Hand-over after the visit, joint actuator enquiry

The customer makes drive components and supplies builders of small four-legged robots, desktop arms and exoskeletons. They want a robot joint actuator: motor and drive electronics in one case, turning an output flange. They will build 20,000 a year on their own lines and will pay for dedicated tooling if it earns its keep at that number. Factory cost should stay under 70 euros, tooling apart.

**Work.** 4 N m continuously and 12 N m for a few seconds; 296 rpm free on 24 V; endless turning both ways. On a level 200 mm link it must hold 2 kg all day, link included. A fall can also put 60 N along the axis at the end of that link. A struck leg has to give way, so the unpowered joint must turn by hand. Play at the output: under 20 arcmin.

**Room.** At most 90 mm across and 42 mm from output face to back, and under 380 g, because a leg carries its own joints.

**What it meets**
- Frame: nine M2.5 screws on a 75.5 mm circle, round a 43 mm centring bore. Some frames also hold it from behind, with three M2.5 screws on the same circle.
- Link: six M4 screws and three 4 mm dowels, all on a 24 mm circle, the dowels midway between screws. Links are flat and may sweep over the case, so nothing fixed may reach the output face.
- Harness: one XT30 (2+2) plug, entering from the side, with 24 V (16 to 28 V) and CAN at 1 Mbit/s. The robot's stop button cuts the 24 V.

**Surroundings.** Indoor floors with dust, up to 35 °C, no washing down. Any grease must stay away from the motor. Moulded plastic touching the winding must be UL 94 V-0.

**Service.** Their repair desk wants to change the electronics without opening the motor.

---

**Twelve newton metres in 42 mm**

The holding case is 2 kg × 9.81 × 0.2 m = 3.9 N m, which is the whole continuous rating. The fall gives 60 N × 0.2 m = 12 N m of tilt, and I assume that it comes together with 12 N m of torque.

A motor without gears would give way best, so I size one first. The frame screws sit at 37.75 mm radius, which keeps the air gap near 31 mm. Bearings and end turns leave perhaps 25 mm of stack. Then 4 N m is 129 N on 4,870 mm² of gap, or 26 kPa all day, and the ring of iron, copper and magnets alone weighs about 300 g. That leaves too little for bearings and case under 380 g.

At the other end, two stages of about 30:1 would allow a small motor. But reflected inertia grows with the square of the ratio. A rotor with 34 g of steel and magnets near 32.5 mm radius has about 3.6 × 10⁻⁵ kg m². Behind one planetary stage of 7.75:1 it adds 0.002 kg m² to the 2 kg load's own 0.08. At 30:1 a quarter of that rotor would do, yet it would add 0.008, and the second stage's friction would resist the leg as well. I take the single stage, with the ring fixed, the sun driving and the carrier as output.

The rotor then needs 12 / 7.75 = 1.55 N m at peak and 0.52 N m continuously, before losses. With the rotor outside the stator, the gap lies at 30.8 mm radius. A 7.7 mm stack carries 11 kPa continuously and 34 kPa for seconds.

An outer rotor also leaves the stator hollow. Put in front of the motor, the gear stage would add its 11 mm and make the joint nearly 48 mm deep. Inside the 48 mm stator bore it costs no depth, and the joint comes to 36.5 mm.

**Motor**

296 rpm at the flange is 2,294 rpm at the rotor, or 240 rad/s. A winding that uses up 24 V there gives 1.5 × (24/√3) / 240 = 0.087 N m/A. Continuous torque then takes 6 A, and I allow 6.5 A for losses. For the peak I allow 23 A against 18 A calculated, since the iron will saturate.

There are 24 teeth and 28 poles, with 16 turns of 0.56 mm wire a tooth. Eight coils in series have about 4 m of wire and 0.28 ohm, so copper loss is 1.5 × 6.5² × 0.28 = 18 W cold, and about 23 W at 90 °C. It leaves through the stator's bonded seat into the aluminium case. The field alternates at 535 Hz, so I stamp the stack from 0.35 mm electrical steel.

**Gears that share a circle with the customer's dowels**

The six M4 threads leave six gaps on the 24 mm circle. The dowels take three. The other three go to the screws that hold the rear carrier, whose threads reach too deep to stand behind a dowel. So I put each pin behind a dowel hole, at 12 mm radius. Teeth of 12, 34 and 81 at module 0.5 reach that centre distance with profile shifts of 0.45, 0.69 and 1.23. Sun plus ring is 93 teeth, which divides by three.

Each pin carries 12 / (3 × 0.012) = 333 N against 1.7 kN for its needle cage. Each mesh carries half of that, 167 N on 5 mm of width. A moulded ring gear would be cheaper, but 167 / (5 × 0.5) is 67 MPa even before the tooth's form factor, too much for plastic. Quenching a steel ring would distort it, and backlash has little to spare. I broach the ring from steel already tempered and leave it without heat treatment afterwards. Sun and planets are hobbed, case-hardened 16MnCr5; the needles run directly in the planets' ground bores. At peak the sun's flanks see about 1,150 MPa and the ring's at most 740, where their steels bear some 1,500 and 750 without end.

Backlash: tooth thinning gives (0.04 + 0.05) / 2 mm at the 12 mm pin circle, 13 arcmin, and needle play adds 3.

**Carrying the tilt**

One thin ball bearing would let the flange rock within its clearance and skew the planets. A crossed roller bearing cures that, but 70 euros has no room for it. I use two catalogue bearings, 30 × 42 × 7 at the flange and 35 × 44 × 5 behind the planets, with their middles 13 mm apart. Each takes 12 / 0.013 = 920 N; the weaker is good for 1.6 kN static.

The rear one sits in the ring gear, which sits in a thin sleeve of the case. Its force bends that sleeve at about 5 MPa. Flange and rear carrier are joined by a pilot, the three pins and three M2.5 screws. The worst screw sees about 420 N, against roughly 2 kN for class 8.8.

The sleeve between ring gear and stator is 0.95 mm thick, and 0.65 mm at the flat that clocks the stator. I don't trust it with a heavy press fit. The ring is centred by 0.02 mm of press, and its 10.5 N m goes through a bond and six dogs into the solid shoulder in front.

**Leads past a spinning shell**

The rotor closes the stator from outside and behind, so the leads leave at the front. They run back through a duct in the case wall and turn inward behind the rotor. A moulded plug keeps them off the rotor and ends them in five pins. The board pushes onto these pins, so it comes off without a soldering iron. No lead crosses the centre, and the flange can turn for ever.

The rotor runs on 4 × 10 × 4 and 10 × 15 × 4 bearings. A wave washer pushes it forward. The magnets sit 0.4 mm behind the stack, so they pull the same way.

**Making it at 20,000 a year**

Both housings, the cover and the rotor hub are die-cast in A380; the cover is used as cast, the others are cut at their seats and joint faces, and the front housing all over its outside. Milling the cases from solid would turn most of the block into chips. Flange and carrier are turned from 7075, as the flange has about 1 mm of metal outside its threads. Plug and winding insulators are glass-filled PBT, V-0 grade. One encoder reads a magnet on the rotor; a second on the output would cost money and depth.

**Assembly and service**

The output bearing, snap ring and ring gear go into the front housing from behind, then the flange from the front. Pins, planets, rear carrier and its bearing follow, then the wound stator, with its leads potted in the duct. The rotor is lowered on a jig's centre and turned until the sun meshes. The plug folds in, and rear housing, board and cover close the joint.

To change the board, one undoes four cover screws and four board screws. Two of these also hold the plug, so the rotor must stay still meanwhile. The new board needs its encoder offset calibrated.

**Against the note**

- 4 N m continuous, and 2 kg at 200 mm: the current suffices on paper, the cooling doesn't. At 12 W/m²K in still air, the case's 0.017 m² sheds 23 W only at nearly 150 °C in a 35 °C room. My estimate of 80 to 105 °C at the rotor hub needs a frame that draws off heat, which is to be settled with the customer. Heat is to be tested at 35 °C, also standing still, with two thirds of the loss in one phase. The case can then burn a hand or an exoskeleton's wearer. A guard within the 90 mm would hold in heat and itself pass the 43 °C that skin bears for hours. So a yellow hot-surface label lies sunk in the back of the case, and the manual must ask builders for a cover that stands well clear of the case wherever people can reach. The hazard stays open until the customer agrees to that.
- 12 N m for seconds: gears and bearings carry it, but the winding may not. Held still at 23 A, one phase puts 148 W into 9 g of copper, about 42 K a second from cold. The winding's only thermistor sits on phase U, so the controller must limit each phase by current and time, and the seconds left when warm have to be worked out. Saturation and heating are to be tested.
- 296 rpm: set by the winding, to be tested.
- 60 N at 200 mm: met, 0.92 kN against 1.6 kN.
- Turning by hand: low ratio and no brake; drag to be tested. But when the stop button cuts the 24 V, a raised 2 kg load drops. Phases shorted without supply would brake a struck leg as hard as the load. So the manual must tell builders to balance the load with a spring, or catch it on a stop, wherever it could hit someone; whether they can is still to be asked.
- Backlash: about 16 arcmin at nominal sizes. Tolerances on pins and bores can add nearly 3, which leaves 0.01 mm for those on all the teeth's thickness. These must be set before release; to be tested.
- Size: met, 80.5 mm across and 36.5 mm deep.
- Mass: the pieces add up to about 340 g, 15 g of it in the second output bearing. That meets 380 g; to be weighed.
- Frame, link and harness patterns: met. A centring ring of just 43 mm could jam in its bore, so mine is 42.97 mm h7, free of paint, and slides into any bore that isn't under 43 mm. A rounded foot on the ring would need a 0.5 mm chamfer on the bore, and a 4 mm homing peg on the housing would need a hole in the plate. The note promises neither, so the ring's foot is undercut and the housing has no peg. Where a link sweeps over them, plate and screw heads must stay within 3 mm, which the customer has yet to confirm. My highest fixed point is the centring ring, 1 mm behind the output face.
- Supply and CAN: parts on the supply rail bear 50 V or more; bus to be tested. Braking energy returns to the battery. With that cut off, the controller shorts the phases from 30 V.
- Dust and grease: spigots, sealed output bearings and a 0.2 mm gap round the rotor hub. The small bearing in the flange's open centre has only shields, and there is no separate lip seal; to be tested.
- V-0: met by the PBT grade, if its UL listing covers 0.9 mm walls.
- Board change: met. The rear housing stays on, but its openings lie bare meanwhile, so the job asks for a clean bench.
- 70 euros: not costed, nor is the tooling's return at 20,000 a year; both need quotes. Castings, catalogue bearings and the single encoder serve it.

The single encoder has a price: after power-up the output is known only within 360 / 7.75 = 46.5°. A link with a tooth can home against a stop on the frame. A joint that must turn endlessly can't have that stop, and has to be set to a mark by hand at power-up.

design.py (build123d, millimetres) builds the pieces and their assembly, and ends with product, the parts list, where each made piece names the folder of its shop programs. Its other words: bodies: what moves as one, the first standing still; joins: how the copies of a body hold; joints: a tree, each at 0 in the pose drawn; flexible: thin and springy; couples: gears, screws, belts and cables; cables: drawn only; order: each copy with the way it comes from, and how far; show: about six seconds of the product at work; stands: false if it is held, hung or bolted down; mounted: what a wall, door or bench holds; planet: wheels on a carrier; part_of: the larger machine; in_place: wound, tied or threaded where it sits; yearly: how many are made in a year; spec: the ratings, loads, sizes and flows of such a product; drives: what moves each axis; tools: tool points with their payload; tolerances: datums, sizes and fits that matter, by piece. Part 1 of 2:

FILE: design.py
"""Quasi-direct-drive joint actuator: outer-rotor motor, 7.75:1 planetary stage, encoder and driver in one case.

Every coaxial piece is built on its own Z axis, z = 0 at the housing's front plate, +z toward the rear, +x toward the socket.
"""
import math

from build123d import *


# Case
CASE_D = 80.5
HEIGHT = 36.5
BARREL_D = 70.5
LUGS = 9
LUG_R = 2.5
LUG_CIRCLE = CASE_D / 2 - LUG_R
LUG_ANGLES = [(k + 0.5) * 360 / LUGS for k in range(LUGS)]
BLEND_R = 2.1
DUCT_R = 39.2
DUCT_W = 9.6
DUCT_CORNER = 1.8
DUCT_ANGLE = 100  # from the top lug
SEAM_Z = 23.4
REAR_Z = 24.8
EAR_Z = 27.8
EAR_L = 2  # of its flanks
EAR_W = 4.7
EAR_ANGLES = LUG_ANGLES[1::3]
RING_D = 42.97  # h7 and unpainted, so that it slides into the frame's 43 mm bore
RING_BORE = 38
RING_H = 2  # a flat link on the flange passes 1 over it
UNDERCUT_W, UNDERCUT_H = 0.5, 0.2  # at the ring's foot, so that a sharp-edged bore seats on the front plate
EDGE = 0.2  # edge break
LEAD = 0.3  # lead-in of seats and spigots
DRAFT = 1.5  # die castings, outside and in the front housing's room
CORE_DRAFT = 2  # die castings, inside the cover
FLANGE_DRAFT = 4
BOSS_DRAFT = 5  # low bosses and windows
SHUT_DRAFT = 3  # where the dies shut on each other

# Metric coarse threads: (diameter, pitch, tap drill, clearance hole)
M2 = (2, 0.4, 1.6, 2.2)
M2_5 = (2.5, 0.45, 2.05, 2.8)
M4 = (4, 0.7, 3.3, 4.5)
DRILL_POINT = 140
RUN_OUT = 3  # pitches that a blind hole is drilled past its thread
MOUNT_THREAD_L = 6

# Output face
FLANGE_D = 33
FLANGE_Z = -3
BOLT_CIRCLE = 12
BOLT_ANGLES = [30 + 60 * k for k in range(6)]
BOLT_THREAD_L = 7
RECESS_D = 13
RECESS_H = 2
WINDOW_D = 9

# Cover and socket
COVER_D = 62
COVER_Z = FLANGE_Z + HEIGHT
NOTCH_W = 4.6  # clears the heads of its screws as cast
NOTCH_ANGLES = [45 + 90 * k for k in range(4)]
LABEL_SIDE, LABEL_T = 20, 0.1  # hot-surface sign
LABEL_CORNER = 1.2
LABEL_PLAY = 0.2
LABEL_SINK = 0.15
SURROUND_W = 16  # 1 mm of wall beside the socket
SURROUND_X = 31.2
SOCKET_W = 13.6  # Amass XT30PW(2+2)-M, without its keying corners
SOCKET_H = 5
SOCKET_L = 8.8
SOCKET_X = 35.1
SOCKET_WALL = 0.6
SOCKET_DEPTH = 6.4
PARTITION_Y = 3.5
POWER_PIN_Y = (-4, 1)
POWER_PIN_D = 2
SIGNAL_PIN_Y = 5
SIGNAL_PIN_PITCH = 2
SIGNAL_PIN_D = 0.6

# Ball bearings: (bore, outside, width), sizes
# The output runs in the first two, 13 mm apart: 12 N m of tilt puts 0.92 kN on each. The rotor runs in the last two, and bears none of it.
OUTPUT_BEARING = (30, 42, 7)  # 6806-2RS
CARRIER_BEARING = (35, 44, 5)  # 6707-2RS
ROTOR_BEARING = (10, 15, 4)  # 6700-2Z
PILOT_BEARING = (4, 10, 4)  # MR104-2Z
BEARING_Z = 1
BEARING_PRESS = 0.01  # M7 seats of the pressed outer rings
JOURNAL_PRESS = 0.005  # k seats of the pressed inner rings
BEARING_SLIP = 0.01  # the rotor's rear bearing slides under the wave washer's preload
CARRIER_SLIP = 0.02  # the carrier floats endwise in its bearing, and has room to warm
PILOT_PLAY = 0.02  # the sun's journal slides into its bearing, and finds the middle of the three planets
BALL_D = 3
BALLS = 22
BALL_SHARE = 0.6  # of the other bearings' sections
SEAL_T = 0.5
SEAL_D = 39.8
SEAL_LIP = 0.2  # pressed onto the inner ring
CLIP_GROOVE_D = 43.2
CLIP_GROOVE_W = 0.7
CLIP_BORE = 39.2
CLIP_T = 0.64
CLIP_GAP = 6
CLIP_Z = BEARING_Z + OUTPUT_BEARING[2]

# Planetary stage: the shifts open both meshes to the 12 mm of the dowel circle
MODULE = 0.5
PRESSURE_ANGLE = 20
SUN_TEETH, SUN_SHIFT, SUN_D = 12, 0.45, 7.35
PLANET_TEETH, PLANET_SHIFT, PLANET_D = 34, 0.69, 18.55
RING_TEETH, RING_SHIFT, RING_TIP_D, RING_ROOT_D = 81, 1.23, 40.8, 42.95
THINNING = 0.02  # off each hobbed tooth
RING_THINNING = 0.03  # off each broached tooth; together, and with the needles' play, under 17 arcmin of backlash at the output
RATIO = 1 + RING_TEETH / SUN_TEETH
PLANET_ANGLES = [60 + 120 * k for k in range(3)]
POST_ANGLES = [120 * k for k in range(3)]
PIN_D, PIN_L, PIN_Z = 4, 13.8, 4.7  # DIN 5402-3 needle roller, h5
PIN_CORNER = 0.2
WASHER_D, WASHER_T = 8, 0.5  # DIN 988
NEEDLE_D, NEEDLES = 1.5, 7  # cage K4x7x7
NEEDLE_PLAY = 0.01  # the middle of the cage's G6 raceway
PLANET_BORE = PIN_D + 2 * NEEDLE_D + NEEDLE_PLAY
PLANET_L = 7
PLANET_W = 5
PLANET_HUB_L = (PLANET_L - PLANET_W) / 2
PLANET_HUB_D = 9
PLANET_HUB_R = 0.5
PLANET_PLAY = 0.2
TOOTH_LEAD = 0.4  # chamfer on the tooth ends, which slide into mesh
CARRIER_Z = CLIP_Z + 0.05
PLANET_Z = CARRIER_Z + WASHER_T + PLANET_PLAY / 2
PLATE_Z = CARRIER_Z + 2 * WASHER_T + PLANET_L + PLANET_PLAY
GEAR_D = 46
GEAR_Z = 9.4
GEAR_W = 5.6
GEAR_END_Z = 19.5
GEAR_PRESS = 0.02  # centres the ring and spares the thin sleeve; dogs and bond take the torque
CARRIER_BEARING_Z = GEAR_Z + GEAR_W
DOG_ANGLES = [30 + 60 * k for k in range(6)]
DOG_BORE, DOG_X = 43.5, 22.75
DOG_W, DOG_L, DOG_R = 4, 2.2, 1.15
DOG_PLAY = 0.05  # a side

# Rear carrier
CARRIER_END_Z = 19.3
CARRIER_STEP_Z = 14.8
CARRIER_DISH_D, CARRIER_DISH_Z = (15.6, 19), 18.6
HUB_D = 12
HUB_GAP = 0.2  # gap seal round the rotor's hub
PLANET_ROOM_R = 9.6
POST_BORE = 14.5
REGISTER_H = 1.3  # the flange's pilot in the three posts
REGISTER_PLAY = 0.01
POST_SCREW_CIRCLE = 12.5
POST_SCREW_L = 14
POST_SCREW_Z = 16.7
POST_THREAD_L = 6.2
POST_COUNTERBORE = 4.8
PIN_BOND = 0.02  # in the flange: no press under the output bearing's seat
PIN_SLIP = 0.03  # in the carrier
PIN_END_PLAY = 0.1
PIN_DRILL = 3.5  # through: it vents the seats, and leaves the ledges on which pins and dowels stop
DOWEL_HOLE_L = 5.5

# Stator
SLOTS = 24
TURNS, WIRE_D = 16, 0.56  # a tooth
LAMINATIONS = 22
LAMINATION_T = 0.35
STACK = LAMINATIONS * LAMINATION_T
STATOR_Z = 7.5  # leaves the rear end turns room under the rotor's web
STATOR_D = 61.2
STATOR_BORE = 48
STATOR_FLAT_X = 23.7
STATOR_PLAY = 0.1  # bonded; the ring gear swells the sleeve by 0.02
BOND = 0.05  # play of a bonded seat
YOKE_X = 25.5
TOOTH_W = 2.8
SHOE_X = 29.8
SHOE_W = 6.2
SHOE_RISE = 0.1
PUNCH_R = 0.2
COAT_T = 0.2  # epoxy on the slots' walls and the stack's ends
COAT_D = (49.4, 61)  # bore, seating face and pole faces are masked
INSULATOR_T = 0.9
INSULATOR_H = 2.3
INSULATOR_DRAFT = 0.5
HORN_T, HORN_W = 1, 4.4
INSULATOR_BORE = 49.7
COIL_X = (25.85, 29.55)
COIL_BUILD = 1.65
COIL_Z = STATOR_Z - COAT_T - INSULATOR_T - COIL_BUILD
LINK_D = 0.8
LINK_Z = 3.8
LINK_RADII = (26.5, 27.7, 28.9)
STAR_ANGLE = 350
THERMISTOR = (3, 1.6, 0.5)
THERMISTOR_Y = -0.8

# Inside of the front housing
FLOOR_Z = 1.5
CASE_BORE = 68.3
CASE_BORE_Z = 6.2
CAST_BORE = 66.7  # at the floor
BOSS_D = 49  # at the stator's shoulder
SLEEVE_Z = 15.6  # end of the sleeve between ring gear and stator
CAST_FILLET = 0.8
DUCT_BORE_X = 37.9
DUCT_BORE_W = 7.2
DUCT_BORE_R = 1.4
CASE_THREAD_L = 5.5

# Rotor: 28 poles
POLES = 28
AIR_GAP = 0.4
MAGNET_W = 5.5
MAGNET_SHIFT = 0.4  # behind the stack, so that the magnets draw the rotor the way the wave washer pushes it
MAGNET_Z = STATOR_Z + MAGNET_SHIFT
MAGNET_END_Z = MAGNET_Z + STACK
ROTOR_D = 67.4
ROTOR_BORE = 65
ROTOR_PRESS = 0.06
ROTOR_RING_Z = (7.5, 18)
RIM_BORE = 62.6
FINGER_H = 1.2
FINGER_PLAY = 0.2
WEB_T = 1.2
WEB_Z = 18.9
CROWN_Z = 20.45  # the web arches over the carrier's bearing
CROWN_D = (22, 44.6)
WEB_D = (16, 51)  # where the arch begins and ends
FOOT_Z = 19.15
WEB_SHIFT = 0.6  # of the back's diameters, for an even wall on the slopes
SPOKES = 6
SPOKE_W = 5
SPOKE_WINDOW_D = (23, 55)
SPOKE_WINDOW_R = 3
SHOULDER_D = 11.4
HUB_Z = 16.3
REAR_BEARING_Z = 20.7
HUB_END_Z = REAR_BEARING_Z + ROTOR_BEARING[2]
SPLINE_D = 6  # the sun's teeth run on into the hub, with their tips ground down
SPLINE_BORE = 5.4
SPLINE_PRESS = 0.01
SPLINE_END_Z = 21.5
NECK_D = 5.1  # guides the rotor between the planets' tips before the magnets reach the stator
NECK_Z = BEARING_Z + PILOT_BEARING[2]
CENTRE_HOLE_D = 2.5
CENTRE_HOLE_ANGLE = 90
SENSOR_MAGNET = (6, 2.5)
SENSOR_MAGNET_Z = 21.8

# Rear housing
SPIGOT_Z = 21.8
SPIGOT_BORE = 65.4
SPIGOT_PLAY = 0.04
SPIGOT_GAP = 18  # degrees
SEAT_D = 18
WAVE_H, WAVE_T, WAVE_FREE = 0.6, 0.2, 1.3
WAVE_W = 1.2
WAVE_GAP = 10  # degrees
SEAT_END_Z = 26
SEAT_LIP_BORE = 12.6
PAD_D = 4.8  # bosses for M2
PLUG_PAD_D = 5.6  # bosses over the motor plug's inserts
INSERT_PLAY = 0.3
RIM_D = (57, 59.4)
RIM_H = 0.9
RIM_SPAN = 40
LEAD_WINDOW = (16.8, 28.7, 20)  # from x, to x, width
LEAD_WINDOW_R = 2.6
VENT_D = 14
VENT_CIRCLE = 18.8
VENT_ANGLES = (75, 150, 210, 285)
TONGUE_X = (29.4, 31.3)
CASE_SCREW_ANGLES = [a for a in LUG_ANGLES if a not in EAR_ANGLES]
CASE_SCREW_L = 6
CASE_SCREW_HEAD = 3.8  # ISO 14581
COUNTERSINK_D = 3.9

# Board, and the inside of the cover
BOARD_D = 58
BOARD_T = 1
BOARD_Z = 26.3
BOARD_TOP = BOARD_Z + BOARD_T
BOARD_NOTCH_R = 3.8
BOARD_SCREW_CIRCLE = 26
PLUG_SCREW_ANGLES = (30, 330)  # these two go through the rear housing and draw the motor plug up against it
TAPPED_PAD_ANGLES = (120, 240)
BOARD_SCREW_ANGLES = sorted(PLUG_SCREW_ANGLES + TAPPED_PAD_ANGLES)
SMALL_SCREW_L = 5
COVER_SCREW_CIRCLE = 29
COVER_SCREW_Z = 27
COVER_HOLE_D = 2.5
COVER_T = 1.2
COVER_BORE = 59.8
NOTCH_BOSS_W = 6.6
SOCKET_PLAY = 0.2
POWER_HOLE_X, POWER_HOLE_D = 24.2, 1.8
POWER_TAIL_D = 1.5
SIGNAL_HOLE_X, SIGNAL_HOLE_D = (25.2, 23.2), 0.9
TAIL_L = 1.7  # of the socket's pins, from the board's top
PHASE_HOLES = [(19.4, y) for y in (-7.4, 0, 7.4)]
PHASE_HOLE_D = 2.5
NTC_HOLES = [(26, -8.2), (23.7, -8.2)]
NTC_HOLE_D = 1.4
FET = (6, 5, 1)  # SuperSO8
FET_X = 13.2
FET_PITCH = 5.8
FET_Y = [(k - 2.5) * FET_PITCH for k in range(6)]
ENCODER = (3, 3, 0.9)  # QFN-16
GAP_PAD = (6, 35, 2)
GAP_PAD_R = 1
GAP_PAD_SQUEEZE = 0.4
SINK_Z = BOARD_TOP + FET[2] + GAP_PAD[2] - GAP_PAD_SQUEEZE

# Leads
PHASE_LEAD_D = 1.4
PHASE_LEAD_Y = (-0.9, 0.6, 2.1)
NTC_LEAD_D = 0.5
NTC_LEAD_Y = (-2.6, -2)
LEAD_FRONT_Z = 2.6
LEAD_REAR_Z = 22.6
LEAD_END_Z = 24.1
LEAD_X = 36.7
LEAD_BEND = 4.2
POTTING_X = 34.7
POTTING_Z = (10, 17)
FAN_X = 29  # where the leads have fanned out, and begin to rise
LEAD_RISE = 6  # the run over which they do

# Motor plug: its floor lies between leads and rotor from the potting to the pins
PLUG_GAP = 0.8  # to the rotor, which can move 0.4 toward it
PLUG_T = 1
PLUG_TOP_Z = SEAM_Z - 0.1
PLUG_OUTLINE = [(33.6, 4.3), (31.6, 4.3), (24.6, 16), (19.6, 16), (16, 10.6)]  # one half
PLUG_TROUGH = [(33, 3.2), (31, 3.2), (27.6, 6.4), (21, 6.4)]  # one half
PLUG_CORNER = 0.8
NOSE_W = 6.4  # keys the plug in the duct
NOSE_Z = 17.3
PLUG_WALL = 0.9
INSERT_D, INSERT_L, INSERT_Z = 3, 4, 25.5
# Contacts: (pin's diameter, barrel's diameter, barrel's length, pin's length, receptacle's length)
PHASE_CONTACT = (1.5, 2.4, 2.3, 4.4, 4)
NTC_CONTACT = (0.6, 1.2, 1.6, 4.1, 3)
CONTACT_GRIP = 0.04

ON_BASE = (Align.CENTER, Align.CENTER, Align.MIN)


def polar(radius, angle):
    return radius * math.cos(math.radians(angle)), radius * math.sin(math.radians(angle))


def around(radius, angles, z=0):
    """Places on a circle, each with its x pointing outward."""
    return [Location((*polar(radius, a), z), a) for a in angles]


def slope(length, angle):
    return length * math.tan(math.radians(angle))


def broken(corners):
    """The (diameter, z) points of a profile whose corners (diameter, z[, chamfer]) have their chamfers cut."""
    points = []
    for k, (d, z, *size) in enumerate(corners):
        for other in (corners[k - 1], corners[(k + 1) % len(corners)]) if size else ():
            share = size[0] / math.hypot((other[0] - d) / 2, other[1] - z)
            points.append((d + (other[0] - d) * share, z + (other[1] - z) * share))
        if not size:
            points.append((d, z))
    return points


def half_section(*corners):
    """The sketch that is revolved about Z, from corners (diameter, z[, chamfer])."""
    with BuildSketch(Plane.XZ) as section:
        with BuildLine():
            Polyline([(d / 2, z) for d, z in broken(corners)], close=True)
        make_face()
    return section.sketch


def tapped_section(thread, length, through=False):
    """A countersunk tapped hole that runs from z = 0 toward +z; a blind one ends in its tap drill's point."""
    d, pitch, drill, _ = thread
    mouth = [(0, 0), (d + EDGE, 0), (d, EDGE / 2), (d, length)]
    bottom = length + RUN_OUT * pitch
    return half_section(*mouth, *([(0, length)] if through else [(drill, length), (drill, bottom), (0, bottom + slope(drill / 2, 90 - DRILL_POINT / 2))]))


def tapped_hole(thread, length, through=False):
    with BuildPart() as hole:
        revolve(tapped_section(thread, length, through), Axis.Z)
    return hole.part


def facing_front(places):
    return [place * Rot(180, 0, 0) for place in places]


def case_outline(z, grow=0.0):
    """The barrel with its lugs and the duct for the leads, blended; grow offsets it outward."""
    barrel, lug = BARREL_D / 2 + grow, LUG_R + grow
    with BuildSketch(Plane.XY.offset(z)) as outline:
        with Locations((DUCT_R, 0)):
            Rectangle(DUCT_R, DUCT_W + 2 * grow)
        Circle(DUCT_R + grow, mode=Mode.INTERSECT)
        fillet(outline.vertices().group_by(Axis.X)[-1], DUCT_CORNER + grow)
        with Locations(around(LUG_CIRCLE - LUG_R, LUG_ANGLES)):
            SlotCenterToCenter(2 * LUG_R, 2 * lug)
        Circle(barrel)
        fillet([v for v in outline.vertices() if abs(math.hypot(v.X, v.Y) - barrel) < 1e-4], BLEND_R - grow)
    return outline.sketch


def motor_room():
    """The cored room round the stator's boss, with the duct."""
    depth = COVER_Z - FLOOR_Z
    with BuildPart() as room:
        boss = BOSS_D + 2 * slope(STATOR_Z - FLOOR_Z, DRAFT)
        revolve(half_section((boss, FLOOR_Z), (CAST_BORE, FLOOR_Z), (CAST_BORE + 2 * slope(depth, DRAFT), COVER_Z), (boss - 2 * slope(depth, DRAFT), COVER_Z)), Axis.Z)
        fillet(room.edges().group_by(Axis.Z)[0], CAST_FILLET)
        with BuildSketch(Plane.XY.offset(SEAM_Z + 1)):
            with Locations((DUCT_BORE_X, 0)):
                RectangleRounded(DUCT_W, DUCT_BORE_W, DUCT_BORE_R, align=(Align.MAX, Align.CENTER))
        extrude(amount=FLOOR_Z - SEAM_Z - 1, taper=DRAFT)
    return room.part


DOG_Z = GEAR_Z - DOG_L
DOG_FLOOR_Z = DOG_Z - EDGE
OUTPUT_SEAT_D = OUTPUT_BEARING[1] - BEARING_PRESS
SLEEVE_D = STATOR_BORE - STATOR_PLAY
SLEEVE_FLAT_X = STATOR_FLAT_X - STATOR_PLAY / 2


def dog_sketch(z, grow=0.0):
    """The ring gear's dogs, run on into the bore; grow gives their pockets."""
    with BuildSketch(Plane.XY.offset(z)) as dogs:
        with Locations(around(DOG_X + grow, DOG_ANGLES)):
            RectangleRounded(DOG_W, DOG_W + 2 * grow, DOG_R + grow, align=(Align.MAX, Align.CENTER))
    return dogs.sketch


def make_front_housing():
    with BuildPart() as housing:
        extrude(case_outline(0), SEAM_Z)
        chamfer(housing.edges().filter_by(Plane.XY), EDGE)  # the rear edge marks the seam
        neck = RING_D - 2 * UNDERCUT_H
        revolve(half_section((0, -RING_H), (RING_D, -RING_H, EDGE), (RING_D, -UNDERCUT_W), (neck, -UNDERCUT_W), (neck, 0), (0, 0)), Axis.Z)  # centres the actuator in its frame
        add(motor_room(), mode=Mode.SUBTRACT)
        revolve(half_section((0, -RING_H), (RING_BORE + EDGE, -RING_H), (RING_BORE, EDGE / 2 - RING_H), (RING_BORE, BEARING_Z), (OUTPUT_SEAT_D, BEARING_Z),
                             (OUTPUT_SEAT_D, CLIP_Z), (CLIP_GROOVE_D, CLIP_Z), (CLIP_GROOVE_D, CLIP_Z + CLIP_GROOVE_W), (OUTPUT_SEAT_D, CLIP_Z + CLIP_GROOVE_W),
                             (OUTPUT_SEAT_D, GEAR_Z, LEAD), (GEAR_D, GEAR_Z), (GEAR_D, SLEEVE_Z, LEAD), (SLEEVE_D, SLEEVE_Z, LEAD), (SLEEVE_D, STATOR_Z),
                             (CAST_BORE - 2, STATOR_Z), (CAST_BORE - 2, CASE_BORE_Z), (CASE_BORE, CASE_BORE_Z), (CASE_BORE, SEAM_Z - LEAD), (CASE_BORE + 2 * LEAD, SEAM_Z), (0, SEAM_Z)),
                Axis.Z, mode=Mode.SUBTRACT)
        with Locations((SLEEVE_FLAT_X, 0, STATOR_Z)):  # the flat that clocks the stator
            Box(2, DUCT_W, SLEEVE_Z - STATOR_Z, align=(Align.MIN, Align.CENTER, Align.MIN), mode=Mode.SUBTRACT)
        extrude(dog_sketch(DOG_FLOOR_Z, DOG_PLAY), GEAR_Z - DOG_FLOOR_Z, mode=Mode.SUBTRACT)  # pockets in the solid shoulder for the ring gear's dogs
        with Locations(around(LUG_CIRCLE, LUG_ANGLES)):
            add(tapped_hole(M2_5, MOUNT_THREAD_L), mode=Mode.SUBTRACT)
        with Locations(facing_front(around(LUG_CIRCLE, CASE_SCREW_ANGLES, SEAM_Z))):
            add(tapped_hole(M2, CASE_THREAD_L), mode=Mode.SUBTRACT)
        with Locations(facing_front(around(LUG_CIRCLE, EAR_ANGLES, SEAM_Z))):  # rear mounting threads, under the ears
            add(tapped_hole(M2_5, MOUNT_THREAD_L), mode=Mode.SUBTRACT)
    return housing.part


SPIGOT_D = CASE_BORE - SPIGOT_PLAY


def open_spigot(*corners):
    """A ring that leaves the duct open."""
    with BuildPart() as ring:
        revolve(half_section(*corners).rotate(Axis.Z, SPIGOT_GAP / 2), Axis.Z, 360 - SPIGOT_GAP)
    return ring.part


def insert_pockets():
    with BuildPart() as pockets:
        with Locations(around(BOARD_SCREW_CIRCLE, PLUG_SCREW_ANGLES, SEAM_Z)):
            floor, depth = (INSERT_D + INSERT_PLAY) / 2, INSERT_Z - SEAM_Z
            Cone(floor + slope(depth, BOSS_DRAFT), floor, depth, align=ON_BASE)
    return pockets.part


def rear_housing_body():
    """The rear housing without its bearing seat and screw holes."""
    with BuildPart() as body:
        extrude(case_outline(SEAM_Z), REAR_Z - SEAM_Z, taper=FLANGE_DRAFT)
        with BuildSketch(Plane.XY.offset(REAR_Z)):
            with Locations(around(LUG_CIRCLE - EAR_L / 2, EAR_ANGLES)):
                SlotCenterToCenter(EAR_L, EAR_W)
        extrude(amount=EAR_Z - REAR_Z, taper=DRAFT)
        fillet(body.edges().group_by(Axis.Z)[-1], LEAD)
        add(open_spigot((SPIGOT_BORE, SEAM_Z), (SPIGOT_BORE + 2 * slope(SEAM_Z - SPIGOT_Z, BOSS_DRAFT), SPIGOT_Z), (SPIGOT_D, SPIGOT_Z, LEAD), (SPIGOT_D, SEAM_Z)))
        with BuildSketch(Plane.XY.offset(SEAM_Z)):
            Circle(SEAT_D / 2)
            with Locations(around(COVER_SCREW_CIRCLE, NOTCH_ANGLES) + around(BOARD_SCREW_CIRCLE, TAPPED_PAD_ANGLES)):
                Circle(PAD_D / 2)
        extrude(amount=SPIGOT_Z - SEAM_Z, taper=BOSS_DRAFT)
        with BuildSketch(Plane.XY.offset(REAR_Z)):
            Circle(SEAT_D / 2)
        extrude(amount=SEAT_END_Z - REAR_Z, taper=BOSS_DRAFT)
        with BuildSketch(Plane.XY.offset(REAR_Z)):  # the board stands on these
            with Locations(around(BOARD_SCREW_CIRCLE, TAPPED_PAD_ANGLES)):
                Circle(PAD_D / 2)
            with Locations(around(BOARD_SCREW_CIRCLE, PLUG_SCREW_ANGLES)):
                Circle(PLUG_PAD_D / 2)
        extrude(amount=BOARD_Z - REAR_Z, taper=BOSS_DRAFT)
        add(insert_pockets(), mode=Mode.SUBTRACT)  # the plug's inserts clock the housing
        with BuildSketch(Plane.XY.offset(REAR_Z)):  # three lands centre the cover
            for angle in (90, 180, 270):
                SlotArc(Edge.make_circle(sum(RIM_D) / 4, start_angle=angle - RIM_SPAN / 2, end_angle=angle + RIM_SPAN / 2), (RIM_D[1] - RIM_D[0]) / 2)
        extrude(amount=RIM_H, taper=BOSS_DRAFT)
        with BuildSketch(Plane.XY.offset(REAR_Z)):  # the tongue backs the socket and closes the cover's window
            with Locations((sum(TONGUE_X) / 2, 0)):
                RectangleRounded(TONGUE_X[1] - TONGUE_X[0], SOCKET_W, 0.5)
        extrude(amount=BOARD_TOP - SOCKET_PLAY - REAR_Z, taper=BOSS_DRAFT)
        with BuildSketch(Plane.XY.offset(SEAM_Z)):
            with Locations((sum(LEAD_WINDOW[:2]) / 2, 0)):
                RectangleRounded(LEAD_WINDOW[1] - LEAD_WINDOW[0], LEAD_WINDOW[2], LEAD_WINDOW_R)
            with Locations(around(VENT_CIRCLE, VENT_ANGLES)):
                Circle(VENT_D / 2)
        extrude(amount=REAR_Z - SEAM_Z, taper=BOSS_DRAFT, mode=Mode.SUBTRACT)
    return body.part


WAVE_SEAT_Z = HUB_END_Z + WAVE_H
REAR_SEAT_D = ROTOR_BEARING[1] + BEARING_SLIP
REAR_SEAT = [(SEAT_D, SPIGOT_Z), (REAR_SEAT_D, SPIGOT_Z, LEAD), (REAR_SEAT_D, WAVE_SEAT_Z), (SEAT_LIP_BORE, WAVE_SEAT_Z), (SEAT_LIP_BORE, SEAT_END_Z)]


def make_rear_housing():
    with BuildPart() as housing:
        add(rear_housing_body())
        revolve(half_section(*REAR_SEAT, (0, SEAT_END_Z), (0, SPIGOT_Z)), Axis.Z, mode=Mode.SUBTRACT)
        with Locations(around(LUG_CIRCLE, CASE_SCREW_ANGLES, REAR_Z)):
            CounterSinkHole(M2[3] / 2, COUNTERSINK_D / 2, counter_sink_angle=90)
        with Locations(around(LUG_CIRCLE, EAR_ANGLES, EAR_Z)):  # the rear mounting screws pass the ears and clamp them on the lugs
            Hole(M2_5[3] / 2)
        with Locations(around(BOARD_SCREW_CIRCLE, PLUG_SCREW_ANGLES, BOARD_Z)):
            Hole(M2[3] / 2)
        with Locations(facing_front(around(COVER_SCREW_CIRCLE, NOTCH_ANGLES, REAR_Z) + around(BOARD_SCREW_CIRCLE, TAPPED_PAD_ANGLES, BOARD_Z))):
            add(tapped_hole(M2, BOARD_Z - SPIGOT_Z, through=True), mode=Mode.SUBTRACT)
    return housing.part


def notch_sketch(z, width):
    with BuildSketch(Plane.XY.offset(z)) as notches:
        with Locations(around(COVER_SCREW_CIRCLE + NOTCH_W, NOTCH_ANGLES)):
            SlotCenterToCenter(2 * NOTCH_W, width)
    return notches.sketch


def label_sketch(z, grow=0.0, turn=0.0):
    """The warning label's rounded triangle, its top on +x unless turned; grow gives its recess."""
    with BuildSketch(Plane.XY.offset(z)) as label:
        Polygon(*[polar(LABEL_SIDE / math.sqrt(3) + 2 * grow, turn + a) for a in (0, 120, 240)], align=None)
        fillet(label.vertices(), LABEL_CORNER + grow)
    return label.sketch


def cover_skin():
    """The cover as a solid, with the socket's surround, the pockets of its screws and the label's recess."""
    depth = COVER_Z - REAR_Z
    with BuildPart() as skin:
        with Locations((0, 0, REAR_Z)):
            Cone(COVER_D / 2 + slope(depth, DRAFT), COVER_D / 2, depth, align=ON_BASE)
        fillet(skin.edges().group_by(Axis.Z)[-1], EDGE)
        with BuildSketch(Plane.XY.offset(REAR_Z)):
            Rectangle(SURROUND_X + slope(depth, SHUT_DRAFT), SURROUND_W + 2 * slope(depth, SHUT_DRAFT), align=(Align.MIN, Align.CENTER))
        extrude(amount=depth, taper=SHUT_DRAFT)
        extrude(notch_sketch(COVER_Z, NOTCH_W), COVER_SCREW_Z - COVER_Z, taper=DRAFT, mode=Mode.SUBTRACT)
        extrude(label_sketch(COVER_Z, LABEL_PLAY, -DUCT_ANGLE), -LABEL_SINK, taper=BOSS_DRAFT, mode=Mode.SUBTRACT)  # upright under the top lug
    return skin.part


def cover_room():
    """The cover's inside, with the window for the socket."""
    ceiling = COVER_Z - COVER_T
    with BuildPart() as room:
        with Locations((0, 0, REAR_Z)):
            Cone(COVER_BORE / 2, COVER_BORE / 2 - slope(ceiling - REAR_Z, CORE_DRAFT), ceiling - REAR_Z, align=ON_BASE)
        fillet(room.edges().group_by(Axis.Z)[-1], CAST_FILLET)
        extrude(notch_sketch(ceiling, NOTCH_BOSS_W + 2 * slope(ceiling - REAR_Z, CORE_DRAFT)), REAR_Z - ceiling, taper=CORE_DRAFT, mode=Mode.SUBTRACT)
        with BuildSketch(Plane.XY.offset(ceiling)):  # the pad that takes the MOSFETs' heat
            with Locations((FET_X, 0)):
                RectangleRounded(GAP_PAD[0] + 1, GAP_PAD[1] + 1, 1)
        extrude(amount=SINK_Z - ceiling, taper=BOSS_DRAFT, mode=Mode.SUBTRACT)
        fillet(room.faces().sort_by(Axis.Z)[-1].inner_wires()[0].edges(), CAST_FILLET)
        roof = BOARD_TOP + SOCKET_H + SOCKET_PLAY
        with BuildSketch(Plane.XY.offset(REAR_Z)):
            with Locations((POWER_HOLE_X, 0)):
                Rectangle(SOCKET_X - POWER_HOLE_X, SOCKET_W + 2 * SOCKET_PLAY + 2 * slope(roof - REAR_Z, DRAFT), align=(Align.MIN, Align.CENTER))
        extrude(amount=roof - REAR_Z, taper=DRAFT)
        with Locations(around(COVER_SCREW_CIRCLE, NOTCH_ANGLES, REAR_Z)):
            Cone(COVER_HOLE_D / 2 + slope(COVER_SCREW_Z - REAR_Z, BOSS_DRAFT), COVER_HOLE_D / 2, COVER_SCREW_Z - REAR_Z, align=ON_BASE)
    return room.part


def make_cover():
    with BuildPart() as cover:
        add(cover_skin())
        add(cover_room(), mode=Mode.SUBTRACT)
    return cover.part


def make_warning_label():
    """Its black print, three waves over a bar, is drawn as openings through which the black cover shows."""
    with BuildPart() as label:
        extrude(label_sketch(0), LABEL_T)
        with BuildSketch():
            with Locations((-3.4, 0)):
                Rectangle(0.9, 9)
            for y in (-2.4, 0, 2.4):
                wave = [(k / 2 - 1.9, y + math.sin(math.radians(30 * k)) / 2) for k in range(13)]
                Polygon(*[(x, v - 0.4) for x, v in wave], *[(x, v + 0.4) for x, v in reversed(wave)], align=None)
        extrude(amount=LABEL_T, mode=Mode.SUBTRACT)
    return label.part


PILOT_SEAT_D = PILOT_BEARING[1] - BEARING_PRESS
FLANGE_SEAT_D = OUTPUT_BEARING[0] + JOURNAL_PRESS
REGISTER_D = POST_BORE - REGISTER_PLAY
REGISTER_Z = CARRIER_Z + REGISTER_H
FLANGE_OUTSIDE = [(PILOT_SEAT_D, REGISTER_Z, LEAD), (REGISTER_D, REGISTER_Z, LEAD), (REGISTER_D, CARRIER_Z), (FLANGE_SEAT_D, CARRIER_Z, LEAD), (FLANGE_SEAT_D, BEARING_Z),
                  (FLANGE_D, BEARING_Z, EDGE), (FLANGE_D, FLANGE_Z, EDGE)]
FLANGE_INSIDE = [(RECESS_D, FLANGE_Z, EDGE / 2), (RECESS_D, FLANGE_Z + RECESS_H), (WINDOW_D, FLANGE_Z + RECESS_H, EDGE / 2), (WINDOW_D, BEARING_Z), (PILOT_SEAT_D, BEARING_Z)]


def make_output_flange():
    with BuildPart() as flange:
        revolve(half_section(*FLANGE_OUTSIDE, *FLANGE_INSIDE), Axis.Z)
        with Locations(around(BOLT_CIRCLE, BOLT_ANGLES, FLANGE_Z)):
            add(tapped_hole(M4, BOLT_THREAD_L), mode=Mode.SUBTRACT)
        with Locations(facing_front(around(BOLT_CIRCLE, PLANET_ANGLES, FLANGE_Z))):  # H7, for the driven link's ISO 8734 dowels
            CounterSinkHole(PIN_D / 2, (PIN_D + EDGE) / 2, DOWEL_HOLE_L, 90)
        with Locations(around(BOLT_CIRCLE, PLANET_ANGLES, CARRIER_Z)):  # the planet pins stand on a ledge behind the dowel holes
            CounterSinkHole((PIN_D + PIN_BOND) / 2, PIN_D / 2 + LEAD, CARRIER_Z - PIN_Z, 90)
            Hole(PIN_DRILL / 2)
        with Locations(facing_front(around(POST_SCREW_CIRCLE, POST_ANGLES, CARRIER_Z))):
            add(tapped_hole(M2_5, POST_THREAD_L), mode=Mode.SUBTRACT)
    return flange.part


CARRIER_SEAT_D = CARRIER_BEARING[0] - CARRIER_SLIP
CARRIER_BORE = HUB_D + 2 * HUB_GAP
PIN_FLOOR_Z = PIN_Z + PIN_L + PIN_END_PLAY
CARRIER_OUTSIDE = [(FLANGE_D, CARRIER_Z, EDGE), (FLANGE_D, CARRIER_STEP_Z), (CARRIER_SEAT_D, CARRIER_STEP_Z), (CARRIER_SEAT_D, CARRIER_END_Z, LEAD)]
CARRIER_DISH = [(CARRIER_DISH_D[1], CARRIER_END_Z), (CARRIER_DISH_D[0], CARRIER_DISH_Z), (CARRIER_BORE, CARRIER_DISH_Z, LEAD)]
CARRIER_INSIDE = [(CARRIER_BORE, PLATE_Z), (POST_BORE, PLATE_Z), (POST_BORE, CARRIER_Z, EDGE)]


def make_rear_carrier():
    """Its plate, in the sealed carrier bearing, shuts the greased gear room off from the motor."""
    with BuildPart() as carrier:
        revolve(half_section(*CARRIER_OUTSIDE, *CARRIER_DISH, *CARRIER_INSIDE), Axis.Z)
        with Locations(around(BOLT_CIRCLE, PLANET_ANGLES, CARRIER_Z)):
            Cylinder(PLANET_ROOM_R, PLATE_Z - CARRIER_Z, align=ON_BASE, mode=Mode.SUBTRACT)
        with Locations(facing_front(around(BOLT_CIRCLE, PLANET_ANGLES, PLATE_Z))):  # the ledges shut the pins in
            CounterSinkHole((PIN_D + PIN_SLIP) / 2, PIN_D / 2 + LEAD, PIN_FLOOR_Z - PLATE_Z, 90)
            Hole(PIN_DRILL / 2)
        with Locations(around(POST_SCREW_CIRCLE, POST_ANGLES, CARRIER_END_Z)):
            CounterBoreHole(M2_5[3] / 2, POST_COUNTERBORE / 2, CARRIER_END_Z - POST_SCREW_Z)
    return carrier.part


def involute_sketch(teeth, shift, thinning, root_d, tip_d, z, round_tips=False):
    """Involute teeth, the first on +x. Their roots are rounded; with round_tips their tips, as the gaps of an internal gear."""
    alpha, pitch_r, step = math.radians(PRESSURE_ANGLE), MODULE * teeth / 2, 360 / teeth
    base_r, thickness = pitch_r * math.cos(alpha), MODULE * (math.pi / 2 + 2 * shift * math.tan(alpha)) - thinning
    low = root_d / 2 if round_tips else max(base_r, root_d / 2 + MODULE / 4)
    high = tip_d / 2 - MODULE * 0.3 if round_tips else tip_d / 2
    flank = []
    for share in (0, 0.1, 0.3, 0.6, 1):
        radius = low + (high - low) * share
        angle = math.acos(base_r / radius)
        flank.append((radius, math.degrees(thickness / 2 / pitch_r + math.tan(alpha) - alpha - math.tan(angle) + angle)))
    with BuildSketch(Plane.XY.offset(z)) as gear:
        with BuildLine() as outline:
            for middle in (k * step for k in range(teeth)):
                rising, falling = [polar(r, middle - a) for r, a in flank], [polar(r, middle + a) for r, a in reversed(flank)]
                Spline(rising)
                ThreePointArc(rising[-1], polar(tip_d / 2, middle), falling[0])
                Spline(falling)
                ThreePointArc(falling[-1], polar(root_d / 2, middle + step / 2), polar(low, middle + step - flank[0][1]))
        make_face()
    return gear.sketch


def root_diameter(teeth, shift):
    return MODULE * (teeth - 2.5 + 2 * shift)


def sun_teeth(z):
    return involute_sketch(SUN_TEETH, SUN_SHIFT, THINNING, root_diameter(SUN_TEETH, SUN_SHIFT), SUN_D, z)


SUN_JOURNAL_D = PILOT_BEARING[0] - PILOT_PLAY
SPLINE_TIP_D = SPLINE_D + SPLINE_PRESS


def make_sun_shaft():
    with BuildPart() as sun:
        extrude(sun_teeth(GEAR_Z), SPLINE_END_Z - GEAR_Z)
        revolve(half_section((0, GEAR_Z), (SUN_D + 2 * EDGE, GEAR_Z, TOOTH_LEAD + EDGE), (SUN_D + 2 * EDGE, HUB_Z), (SPLINE_TIP_D, HUB_Z), (SPLINE_TIP_D, SPLINE_END_Z, LEAD), (0, SPLINE_END_Z)),
                Axis.Z, mode=Mode.INTERSECT)  # the teeth's lead-in, and the spline that takes the rotor's torque
        revolve(half_section((0, BEARING_Z + slope(CENTRE_HOLE_D / 2, 90 - CENTRE_HOLE_ANGLE / 2)), (CENTRE_HOLE_D, BEARING_Z), (SUN_JOURNAL_D, BEARING_Z, EDGE),
                             (SUN_JOURNAL_D, NECK_Z), (NECK_D, NECK_Z, EDGE), (NECK_D, GEAR_Z), (0, GEAR_Z)), Axis.Z)
    return sun.part


def make_planet():
    """The same from either side."""
    front, rear, rim = PLANET_HUB_L, PLANET_HUB_L + PLANET_W, PLANET_D + 2 * EDGE
    with BuildPart() as planet:
        extrude(involute_sketch(PLANET_TEETH, PLANET_SHIFT, THINNING, root_diameter(PLANET_TEETH, PLANET_SHIFT), PLANET_D, front), PLANET_W)
        revolve(half_section((0, front), (rim, front, TOOTH_LEAD + EDGE), (rim, rear, TOOTH_LEAD + EDGE), (0, rear)), Axis.Z, mode=Mode.INTERSECT)
        Cylinder(PLANET_HUB_D / 2, PLANET_L, align=ON_BASE)
        fillet(planet.edges().filter_by(GeomType.CIRCLE).filter_by(lambda e: abs(e.radius - PLANET_HUB_D / 2) < 1e-4).sort_by(Axis.Z)[1:-1], PLANET_HUB_R)
        Hole(PLANET_BORE / 2)  # the needles' outer race
        chamfer([e for e in planet.edges().filter_by(GeomType.CIRCLE) if abs(e.radius - PLANET_BORE / 2) < 1e-4], EDGE)
    return planet.part


RING_SEAT_D = GEAR_D + GEAR_PRESS
RING_BEARING_D = CARRIER_BEARING[1] - BEARING_PRESS
RING_OUTSIDE = [(RING_SEAT_D, GEAR_Z, EDGE), (RING_SEAT_D, GEAR_END_Z, EDGE)]
RING_INSIDE = [(RING_BEARING_D, GEAR_END_Z, LEAD), (RING_BEARING_D, CARRIER_BEARING_Z), (RING_TIP_D, CARRIER_BEARING_Z), (RING_TIP_D, GEAR_Z)]


def ring_gear_gaps():
    return involute_sketch(RING_TEETH, RING_SHIFT, -RING_THINNING, RING_TIP_D - EDGE, RING_ROOT_D, GEAR_Z, round_tips=True)


def make_ring_gear():
    """Carries the carrier's bearing behind its teeth, and six dogs before them."""
    with BuildPart() as gear:
        extrude(dog_sketch(DOG_Z), DOG_L)
        Hole(DOG_BORE / 2)
        revolve(half_section(*RING_OUTSIDE, *RING_INSIDE), Axis.Z)
        extrude(ring_gear_gaps(), GEAR_W, mode=Mode.SUBTRACT)
    return gear.part


def turned(point, angle):
    return polar(math.hypot(*point), math.degrees(math.atan2(point[1], point[0])) + angle)


def slot_corners(coat=0.0):
    """The slot between the first two teeth as corners (x, y, radius), bare or inside its coat; it runs out past the shoes."""
    pitch, tooth, shoe = 360 / SLOTS, TOOTH_W / 2 + coat, SHOE_W / 2 + coat
    side = [(YOKE_X + coat, tooth), (SHOE_X - coat, tooth), (SHOE_X + SHOE_RISE - coat, shoe), (STATOR_D / 2 + 1, shoe)]
    return [(*p, PUNCH_R - coat / 2) for p in side + [turned((x, -y), pitch) for x, y in reversed(side)]]


def slots_sketch(coat=0.0):
    corners = slot_corners(coat)
    with BuildSketch(mode=Mode.PRIVATE) as slot:
        with BuildLine():
            FilletPolyline([corner[:2] for corner in corners], radius=corners[0][2], close=True)
        make_face()
    with BuildSketch(mode=Mode.PRIVATE) as slots:
        with PolarLocations(0, SLOTS):
            add(slot.sketch)
    return slots.sketch


def lamination_sketch():
    with BuildSketch(mode=Mode.PRIVATE) as bore:
        Circle(STATOR_BORE / 2)
        split(bisect_by=Plane.YZ.offset(STATOR_FLAT_X), keep=Keep.BOTTOM)
    with BuildSketch(mode=Mode.PRIVATE) as lamination:
        Circle(STATOR_D / 2)
        add(bore.sketch, mode=Mode.SUBTRACT)
        add(slots_sketch(), mode=Mode.SUBTRACT)
    return lamination.sketch


def make_stator_lamination():
    with BuildPart() as lamination:
        extrude(lamination_sketch(), LAMINATION_T)
    return lamination.part


def make_core_coat():
    """The stack's insulation against the winding: one closed skin over every slot wall, edge and end face."""
    with BuildPart() as coat:
        with BuildSketch(Plane.XY.offset(-COAT_T)):
            Circle(COAT_D[1] / 2)
            Circle(COAT_D[0] / 2, mode=Mode.SUBTRACT)
            add(slots_sketch(COAT_T), mode=Mode.SUBTRACT)
        extrude(amount=STACK + 2 * COAT_T)
        extrude(lamination_sketch(), STACK, mode=Mode.SUBTRACT)
    return coat.part


def make_stator_insulator():
    """Lies on one end of the coated stack; its inner wall and the horns keep the end turns in place."""
    inner, outer = COIL_X[0] - BOND, COIL_X[1] + BOND
    with BuildPart() as insulator:
        with BuildSketch():
            RegularPolygon(inner, SLOTS, major_radius=False, rotation=180 / SLOTS)
            Circle(INSULATOR_BORE / 2, mode=Mode.SUBTRACT)
            with PolarLocations(outer + HORN_T / 2, SLOTS):
                Rectangle(HORN_T, HORN_W)
        extrude(amount=INSULATOR_H, taper=INSULATOR_DRAFT)
        with BuildSketch():
            with PolarLocations((inner + outer) / 2, SLOTS):
                Rectangle(outer - inner + INSULATOR_T, TOOTH_W + 2 * COAT_T)
        extrude(amount=INSULATOR_T, taper=INSULATOR_DRAFT)
    return insulator.part


def lead_start(phase):
    """Where a phase's lead is spliced to its link wire."""
    y = PHASE_LEAD_Y[phase]
    return math.sqrt(LINK_RADII[phase] ** 2 - y ** 2), y


def winding(phase):
    """Eight coils in four pairs, and the link wire from the lead's splice to the star point. The coils are in series, wound against each other in a pair"""
    angles = [(2 * phase + 6 * pair + k) * 360 / SLOTS for pair in range(4) for k in (0, 1)]
    radius, (x, y) = LINK_RADII[phase], lead_start(phase)
    start = math.degrees(math.atan2(y, x))
    with BuildPart() as coil:
        with BuildSketch(Plane.YZ.offset(COIL_X[0])):
            with Locations((0, STATOR_Z + STACK / 2)):
                width, length = TOOTH_W + 2 * COAT_T, STACK + 2 * (COAT_T + INSULATOR_T)
                RectangleRounded(width + 2 * COIL_BUILD, length + 2 * COIL_BUILD, COIL_BUILD)
                Rectangle(width, length, mode=Mode.SUBTRACT)
        extrude(amount=COIL_X[1] - COIL_X[0])
        with Locations((radius, TOOTH_W / 3, LINK_Z)):
            Cylinder(LINK_D / 3, COIL_Z - LINK_Z, align=ON_BASE)
    with BuildPart() as wire:
        with BuildSketch(Plane.XZ.rotated((0, 0, start))):
            with Locations((radius, LINK_Z)):
                RegularPolygon(LINK_D / 2, 8, major_radius=False, rotation=22.5)
        revolve(axis=Axis.Z, revolution_arc=STAR_ANGLE - start)
        with Locations((x, y, LEAD_FRONT_Z - LINK_D / 2)):
            Cylinder(LINK_D * 0.6, LINK_Z - LEAD_FRONT_Z + LINK_D / 2, align=ON_BASE)
        with Locations(around(0, angles)):
            add(coil.part)
    return wire.part


def make_phase_winding_u():
    return winding(0)


def make_phase_winding_v():
    return winding(1)


def make_phase_winding_w():
    return winding(2)


def make_star_link():
    """Joins the ends of the three link wires; it lies on its x axis."""
    with BuildPart() as link:
        with Locations((LINK_RADII[1], 0, 0)):
            Box(LINK_RADII[2] - LINK_RADII[0] + LINK_D, LINK_D, LINK_D, align=(Align.CENTER, Align.MIN, Align.CENTER))
    return link.part


def make_thermistor():
    with BuildPart() as thermistor:
        Box(*THERMISTOR, align=ON_BASE)
    return thermistor.part


def make_lead_potting():
    """A bead across the duct that keeps the leads off the rotor."""
    with BuildPart() as potting:
        add(motor_room())
        with Locations((POTTING_X, 0, POTTING_Z[0])):  # it also flows round the leads behind it
            Box(LEAD_X - PHASE_LEAD_D / 2 - POTTING_X, DUCT_W, POTTING_Z[1] - POTTING_Z[0], align=(Align.MIN, Align.CENTER, Align.MIN), mode=Mode.INTERSECT)
    return potting.part


def lead_course(y, hole):
    """Where a lead that leaves the duct at y has fanned out, and its heading from there to its pin."""
    fan = (FAN_X, y + (hole[1] - y) * (LEAD_X - LEAD_BEND - FAN_X) / (LEAD_X - LEAD_BEND + FAN_X - 2 * hole[0]))
    return fan, math.degrees(math.atan2(hole[1] - fan[1], hole[0] - fan[0]))


def contacts():
    """Sizes, lead's diameter and place of the plug's five pins; each one's x points along its lead."""
    kinds = [(PHASE_CONTACT, PHASE_LEAD_D, PHASE_LEAD_Y, PHASE_HOLES), (NTC_CONTACT, NTC_LEAD_D, NTC_LEAD_Y, NTC_HOLES)]
    return [(sizes, d, Location((*hole, PLUG_TOP_Z), lead_course(y, hole)[1] + 180)) for sizes, d, ys, holes in kinds for y, hole in zip(ys, holes)]


def both_halves(half):
    return [*half, *[(x, -y) for x, y in reversed(half)]]


def under_plug(rise=0.0):
    """What lies before the plug's floor, which follows the rotor's back; rise moves it rearward."""
    (outer, low), (inner, high) = [(d + 2 * EDGE, z + PLUG_GAP + rise) for d, z in HUB_BACK[:2]]
    with BuildPart() as room:
        revolve(half_section((0, 0), (3 * CASE_D, 0), (3 * CASE_D, low), (outer, low), (inner, high), (0, high)), Axis.Z)
    return room.part


ELBOW_X, ELBOW_Z = LEAD_X - LEAD_BEND, LEAD_REAR_Z - LEAD_BEND
ELBOW_R = LEAD_BEND - PHASE_LEAD_D / 2


def elbow_sketch(radius):
    """What lies inside that radius of the leads' bend into the duct."""
    with BuildSketch(Plane.XZ) as elbow:
        with BuildLine():
            Polyline((ELBOW_X, ELBOW_Z + radius), (ELBOW_X, NOSE_Z), (ELBOW_X + radius, NOSE_Z), (ELBOW_X + radius, ELBOW_Z))
            RadiusArc((ELBOW_X + radius, ELBOW_Z), (ELBOW_X, ELBOW_Z + radius), -radius)
        make_face()
    return elbow.sketch


def nose_room():
    """The channel in which the leads turn; the nose fills its width, and tapers into the duct."""
    with BuildPart() as room:
        with BuildSketch(Plane.YZ.offset(ELBOW_X)):
            side = [(NOSE_W / 2 + slope(z - ELBOW_Z - ELBOW_R, SHUT_DRAFT), z) for z in (NOSE_Z, PLUG_TOP_Z)]
            Polygon(*side, *[(-y, z) for y, z in reversed(side)], align=None)
        extrude(amount=LEAD_BEND)
    return room.part

def make_motor_plug():
    """Ends the stator's five leads. It is folded in over the rotor, and the board is pushed onto its pins."""
    with BuildPart(mode=Mode.PRIVATE) as trough:
        with BuildSketch(Plane.XY.offset(PLUG_TOP_Z)) as plan:
            Polygon(*both_halves(PLUG_TROUGH), align=None)
            fillet(plan.vertices().filter_by(lambda v: v.X < ELBOW_X), PLUG_CORNER)
        extrude(amount=ELBOW_Z - PLUG_TOP_Z)
        add(under_plug(PLUG_T), mode=Mode.SUBTRACT)
    with BuildPart(mode=Mode.PRIVATE) as nose:
        extrude(elbow_sketch(ELBOW_R) - elbow_sketch(ELBOW_R - PLUG_T), NOSE_W, both=True)
        add(nose_room(), mode=Mode.INTERSECT)
    with BuildPart() as plug:
        with BuildSketch(Plane.XY.offset(PLUG_TOP_Z)) as plan:
            Polygon(*both_halves(PLUG_OUTLINE), align=None)
            fillet(plan.vertices(), PLUG_CORNER)
        extrude(amount=ELBOW_Z - PLUG_TOP_Z, taper=INSULATOR_DRAFT)
        add(under_plug(), mode=Mode.SUBTRACT)
        add(trough.part, mode=Mode.SUBTRACT)
        add(nose_room(), mode=Mode.SUBTRACT)
        add(nose.part)
        for (_, barrel, length, *_), d, place in contacts():
            with Locations(place * Pos(0, 0, -PLUG_WALL / 2)):
                Cylinder(barrel / 2 + PLUG_WALL, length + PLUG_WALL / 2, align=ON_BASE)
        for (_, barrel, length, *_), d, place in contacts():  # each pin's seat, slit for its lead
            with Locations(place):
                Cylinder((barrel + BOND) / 2, length, align=ON_BASE, mode=Mode.SUBTRACT)
                Box(barrel + PLUG_WALL, d + 2 * BOND, length, align=(Align.MIN, Align.CENTER, Align.MIN), mode=Mode.SUBTRACT)
        with Locations(around(BOARD_SCREW_CIRCLE, PLUG_SCREW_ANGLES, PLUG_TOP_Z)):
            Hole(INSERT_D / 2)
    return plug.part


def make_plug_insert():
    with BuildPart() as insert:
        revolve(half_section((M2[0], -INSERT_L), (INSERT_D, -INSERT_L), (INSERT_D, 0, EDGE), (M2[0], 0)), Axis.Z)
    return insert.part


def contact_pin(sizes):
    d, barrel, foot, length, _ = sizes
    with BuildPart() as pin:
        revolve(half_section((0, 0), (barrel, 0, EDGE), (barrel, foot), (d, foot), (d, foot + length, d / 4), (0, foot + length)), Axis.Z)
    return pin.part


def receptacle(sizes, hole):
    d, *_, length = sizes
    shell, collar, mouth = hole - 2 * BOND, hole + 2 * EDGE, (hole + d) / 2 - 2 * BOND
    with BuildPart() as part:
        revolve(half_section((mouth + 2 * BOND, 0), (shell, 0), (shell, BOARD_T), (collar, BOARD_T), (collar, BOARD_T + LEAD), (shell, BOARD_T + LEAD), (shell, length), (mouth, length),
                             (mouth, length * 0.6), (d - CONTACT_GRIP, length * 0.6), (d - CONTACT_GRIP, length * 0.4)), Axis.Z)
    return part.part


def make_phase_pin():
    return contact_pin(PHASE_CONTACT)


def make_thermistor_pin():
    return contact_pin(NTC_CONTACT)


def make_phase_receptacle():
    return receptacle(PHASE_CONTACT, PHASE_HOLE_D)


def make_thermistor_receptacle():
    return receptacle(NTC_CONTACT, NTC_HOLE_D)


def spoke_windows(z):
    with BuildSketch(Plane.XY.offset(z)) as windows:
        Circle(SPOKE_WINDOW_D[1] / 2)
        Circle(SPOKE_WINDOW_D[0] / 2, mode=Mode.SUBTRACT)
        with PolarLocations(SPOKE_WINDOW_D[1] / 2, SPOKES):
            Rectangle(SPOKE_WINDOW_D[1], SPOKE_W, mode=Mode.SUBTRACT)
        fillet(windows.vertices(), SPOKE_WINDOW_R)
    return windows.sketch


FINGER_Z = MAGNET_END_Z - FINGER_H
REAR_JOURNAL_D = ROTOR_BEARING[0] + JOURNAL_PRESS
HUB_FRONT = [(SPLINE_BORE, HUB_Z), (HUB_D, HUB_Z, LEAD), (HUB_D, FOOT_Z)]
HUB_ARCH = [(WEB_D[0], FOOT_Z), (CROWN_D[0], CROWN_Z), (CROWN_D[1], CROWN_Z), (WEB_D[1], WEB_Z)]
HUB_DISH = [*HUB_ARCH, (RIM_BORE - 2 * slope(WEB_Z - FINGER_Z, CORE_DRAFT), WEB_Z, 0.5), (RIM_BORE, FINGER_Z)]
HUB_RIM = [(ROTOR_BORE + ROTOR_PRESS, FINGER_Z, LEAD), (ROTOR_BORE + ROTOR_PRESS, ROTOR_RING_Z[1]), (ROTOR_D, ROTOR_RING_Z[1]), (ROTOR_D, WEB_Z + WEB_T, LEAD)]
HUB_BACK = [(d + (WEB_SHIFT if d > CROWN_D[0] else -WEB_SHIFT), z + WEB_T) for d, z in reversed(HUB_ARCH)]
HUB_REAR = [(SHOULDER_D, FOOT_Z + WEB_T), (SHOULDER_D, REAR_BEARING_Z), (REAR_JOURNAL_D, REAR_BEARING_Z), (REAR_JOURNAL_D, HUB_END_Z, LEAD)]
HUB_POCKET = [(SENSOR_MAGNET[0] + BOND, HUB_END_Z, LEAD), (SENSOR_MAGNET[0] + BOND, SENSOR_MAGNET_Z), (SPLINE_BORE, SENSOR_MAGNET_Z)]


def magnet_pockets():
    with BuildPart() as pockets:
        with Locations(around(ROTOR_BORE / 2, [k * 360 / POLES for k in range(POLES)], MAGNET_END_Z)):
            Box(MAGNET_W, MAGNET_W + FINGER_PLAY, 2 * FINGER_H, align=(Align.CENTER, Align.CENTER, Align.MAX))
    return pockets.part


def spline_hole():
    with BuildSketch(Plane.XY.offset(HUB_Z)) as hole:
        add(sun_teeth(0))
        Circle(SPLINE_D / 2, mode=Mode.INTERSECT)
        Circle(SPLINE_BORE / 2)
    return hole.sketch


def make_rotor_hub():
    with BuildPart() as hub:
        revolve(half_section(*HUB_FRONT, *HUB_DISH, *HUB_RIM, *HUB_BACK, *HUB_REAR, *HUB_POCKET), Axis.Z)
        extrude(spoke_windows(WEB_Z), CROWN_Z + WEB_T - WEB_Z, taper=BOSS_DRAFT, mode=Mode.SUBTRACT)
        add(magnet_pockets(), mode=Mode.SUBTRACT)  # the fingers left between them space the magnets
        extrude(spline_hole(), SENSOR_MAGNET_Z - HUB_Z, mode=Mode.SUBTRACT)
    return hub.part


def make_rotor_ring():
    front, rear = ROTOR_RING_Z
    with BuildPart() as ring:
        revolve(half_section((ROTOR_BORE, front, EDGE), (ROTOR_D, front, EDGE), (ROTOR_D, rear, EDGE), (ROTOR_BORE, rear, LEAD)), Axis.Z)
    return ring.part


def make_rotor_magnet():
    with BuildPart() as magnet:
        with BuildSketch(Plane.XY.offset(MAGNET_Z)):
            Circle((ROTOR_BORE - BOND) / 2)
            Circle(STATOR_D / 2 + AIR_GAP, mode=Mode.SUBTRACT)
            Rectangle(ROTOR_D, MAGNET_W, align=(Align.MIN, Align.CENTER), mode=Mode.INTERSECT)
        extrude(amount=STACK)
    return magnet.part


def make_encoder_magnet():
    with BuildPart() as magnet:
        Cylinder(SENSOR_MAGNET[0] / 2, SENSOR_MAGNET[1], align=ON_BASE)
        chamfer(magnet.edges().filter_by(GeomType.CIRCLE), EDGE)
    return magnet.part


def lands(size):
    """The diameters between which a bearing's balls run."""
    bore, outside, _ = size
    return bore + (outside - bore) / 4, outside - (outside - bore) / 4


def bearing_ring(size, outer, ball=0.0):
    """One ring of a ball bearing that stands on z = 0."""
    (bore, outside, width), (land_in, land_out), corner = size, lands(size), LEAD if ball else LEAD / 2
    track, whole = ball or BALL_SHARE * (outside - bore) / 2, outer and not ball
    with BuildPart() as ring:
        if outer:
            shields = [(land_out, width - EDGE), (land_in + EDGE, width - EDGE), (land_in + EDGE, EDGE), (land_out, EDGE)] if whole else []
            revolve(half_section((land_out, 0), (outside, 0, corner), (outside, width, corner), (land_out, width), *shields), Axis.Z)
        else:
            revolve(half_section((bore, 0, corner), (land_in, 0), (land_in, width), (bore, width, corner)), Axis.Z)
        with Locations((0, 0, width / 2)):  # the balls' track, or their raceway
            Torus((bore + outside) / 4, track * (0.5 if whole else 0.51), mode=Mode.ADD if whole else Mode.SUBTRACT)
        if ball and outer:
            with Locations((0, 0, EDGE), (0, 0, width - EDGE - SEAL_T)):  # the seals' grooves
                Cylinder(SEAL_D / 2, SEAL_T, align=ON_BASE, mode=Mode.SUBTRACT)
    return ring.part


def make_output_bearing_seal():
    with BuildPart() as seal:
        Cylinder(SEAL_D / 2, SEAL_T, align=ON_BASE)
        Hole(lands(OUTPUT_BEARING)[0] / 2 - SEAL_LIP)
    return seal.part


def make_output_bearing_outer_ring():
    return bearing_ring(OUTPUT_BEARING, True, BALL_D)


def make_output_bearing_inner_ring():
    return bearing_ring(OUTPUT_BEARING, False, BALL_D)
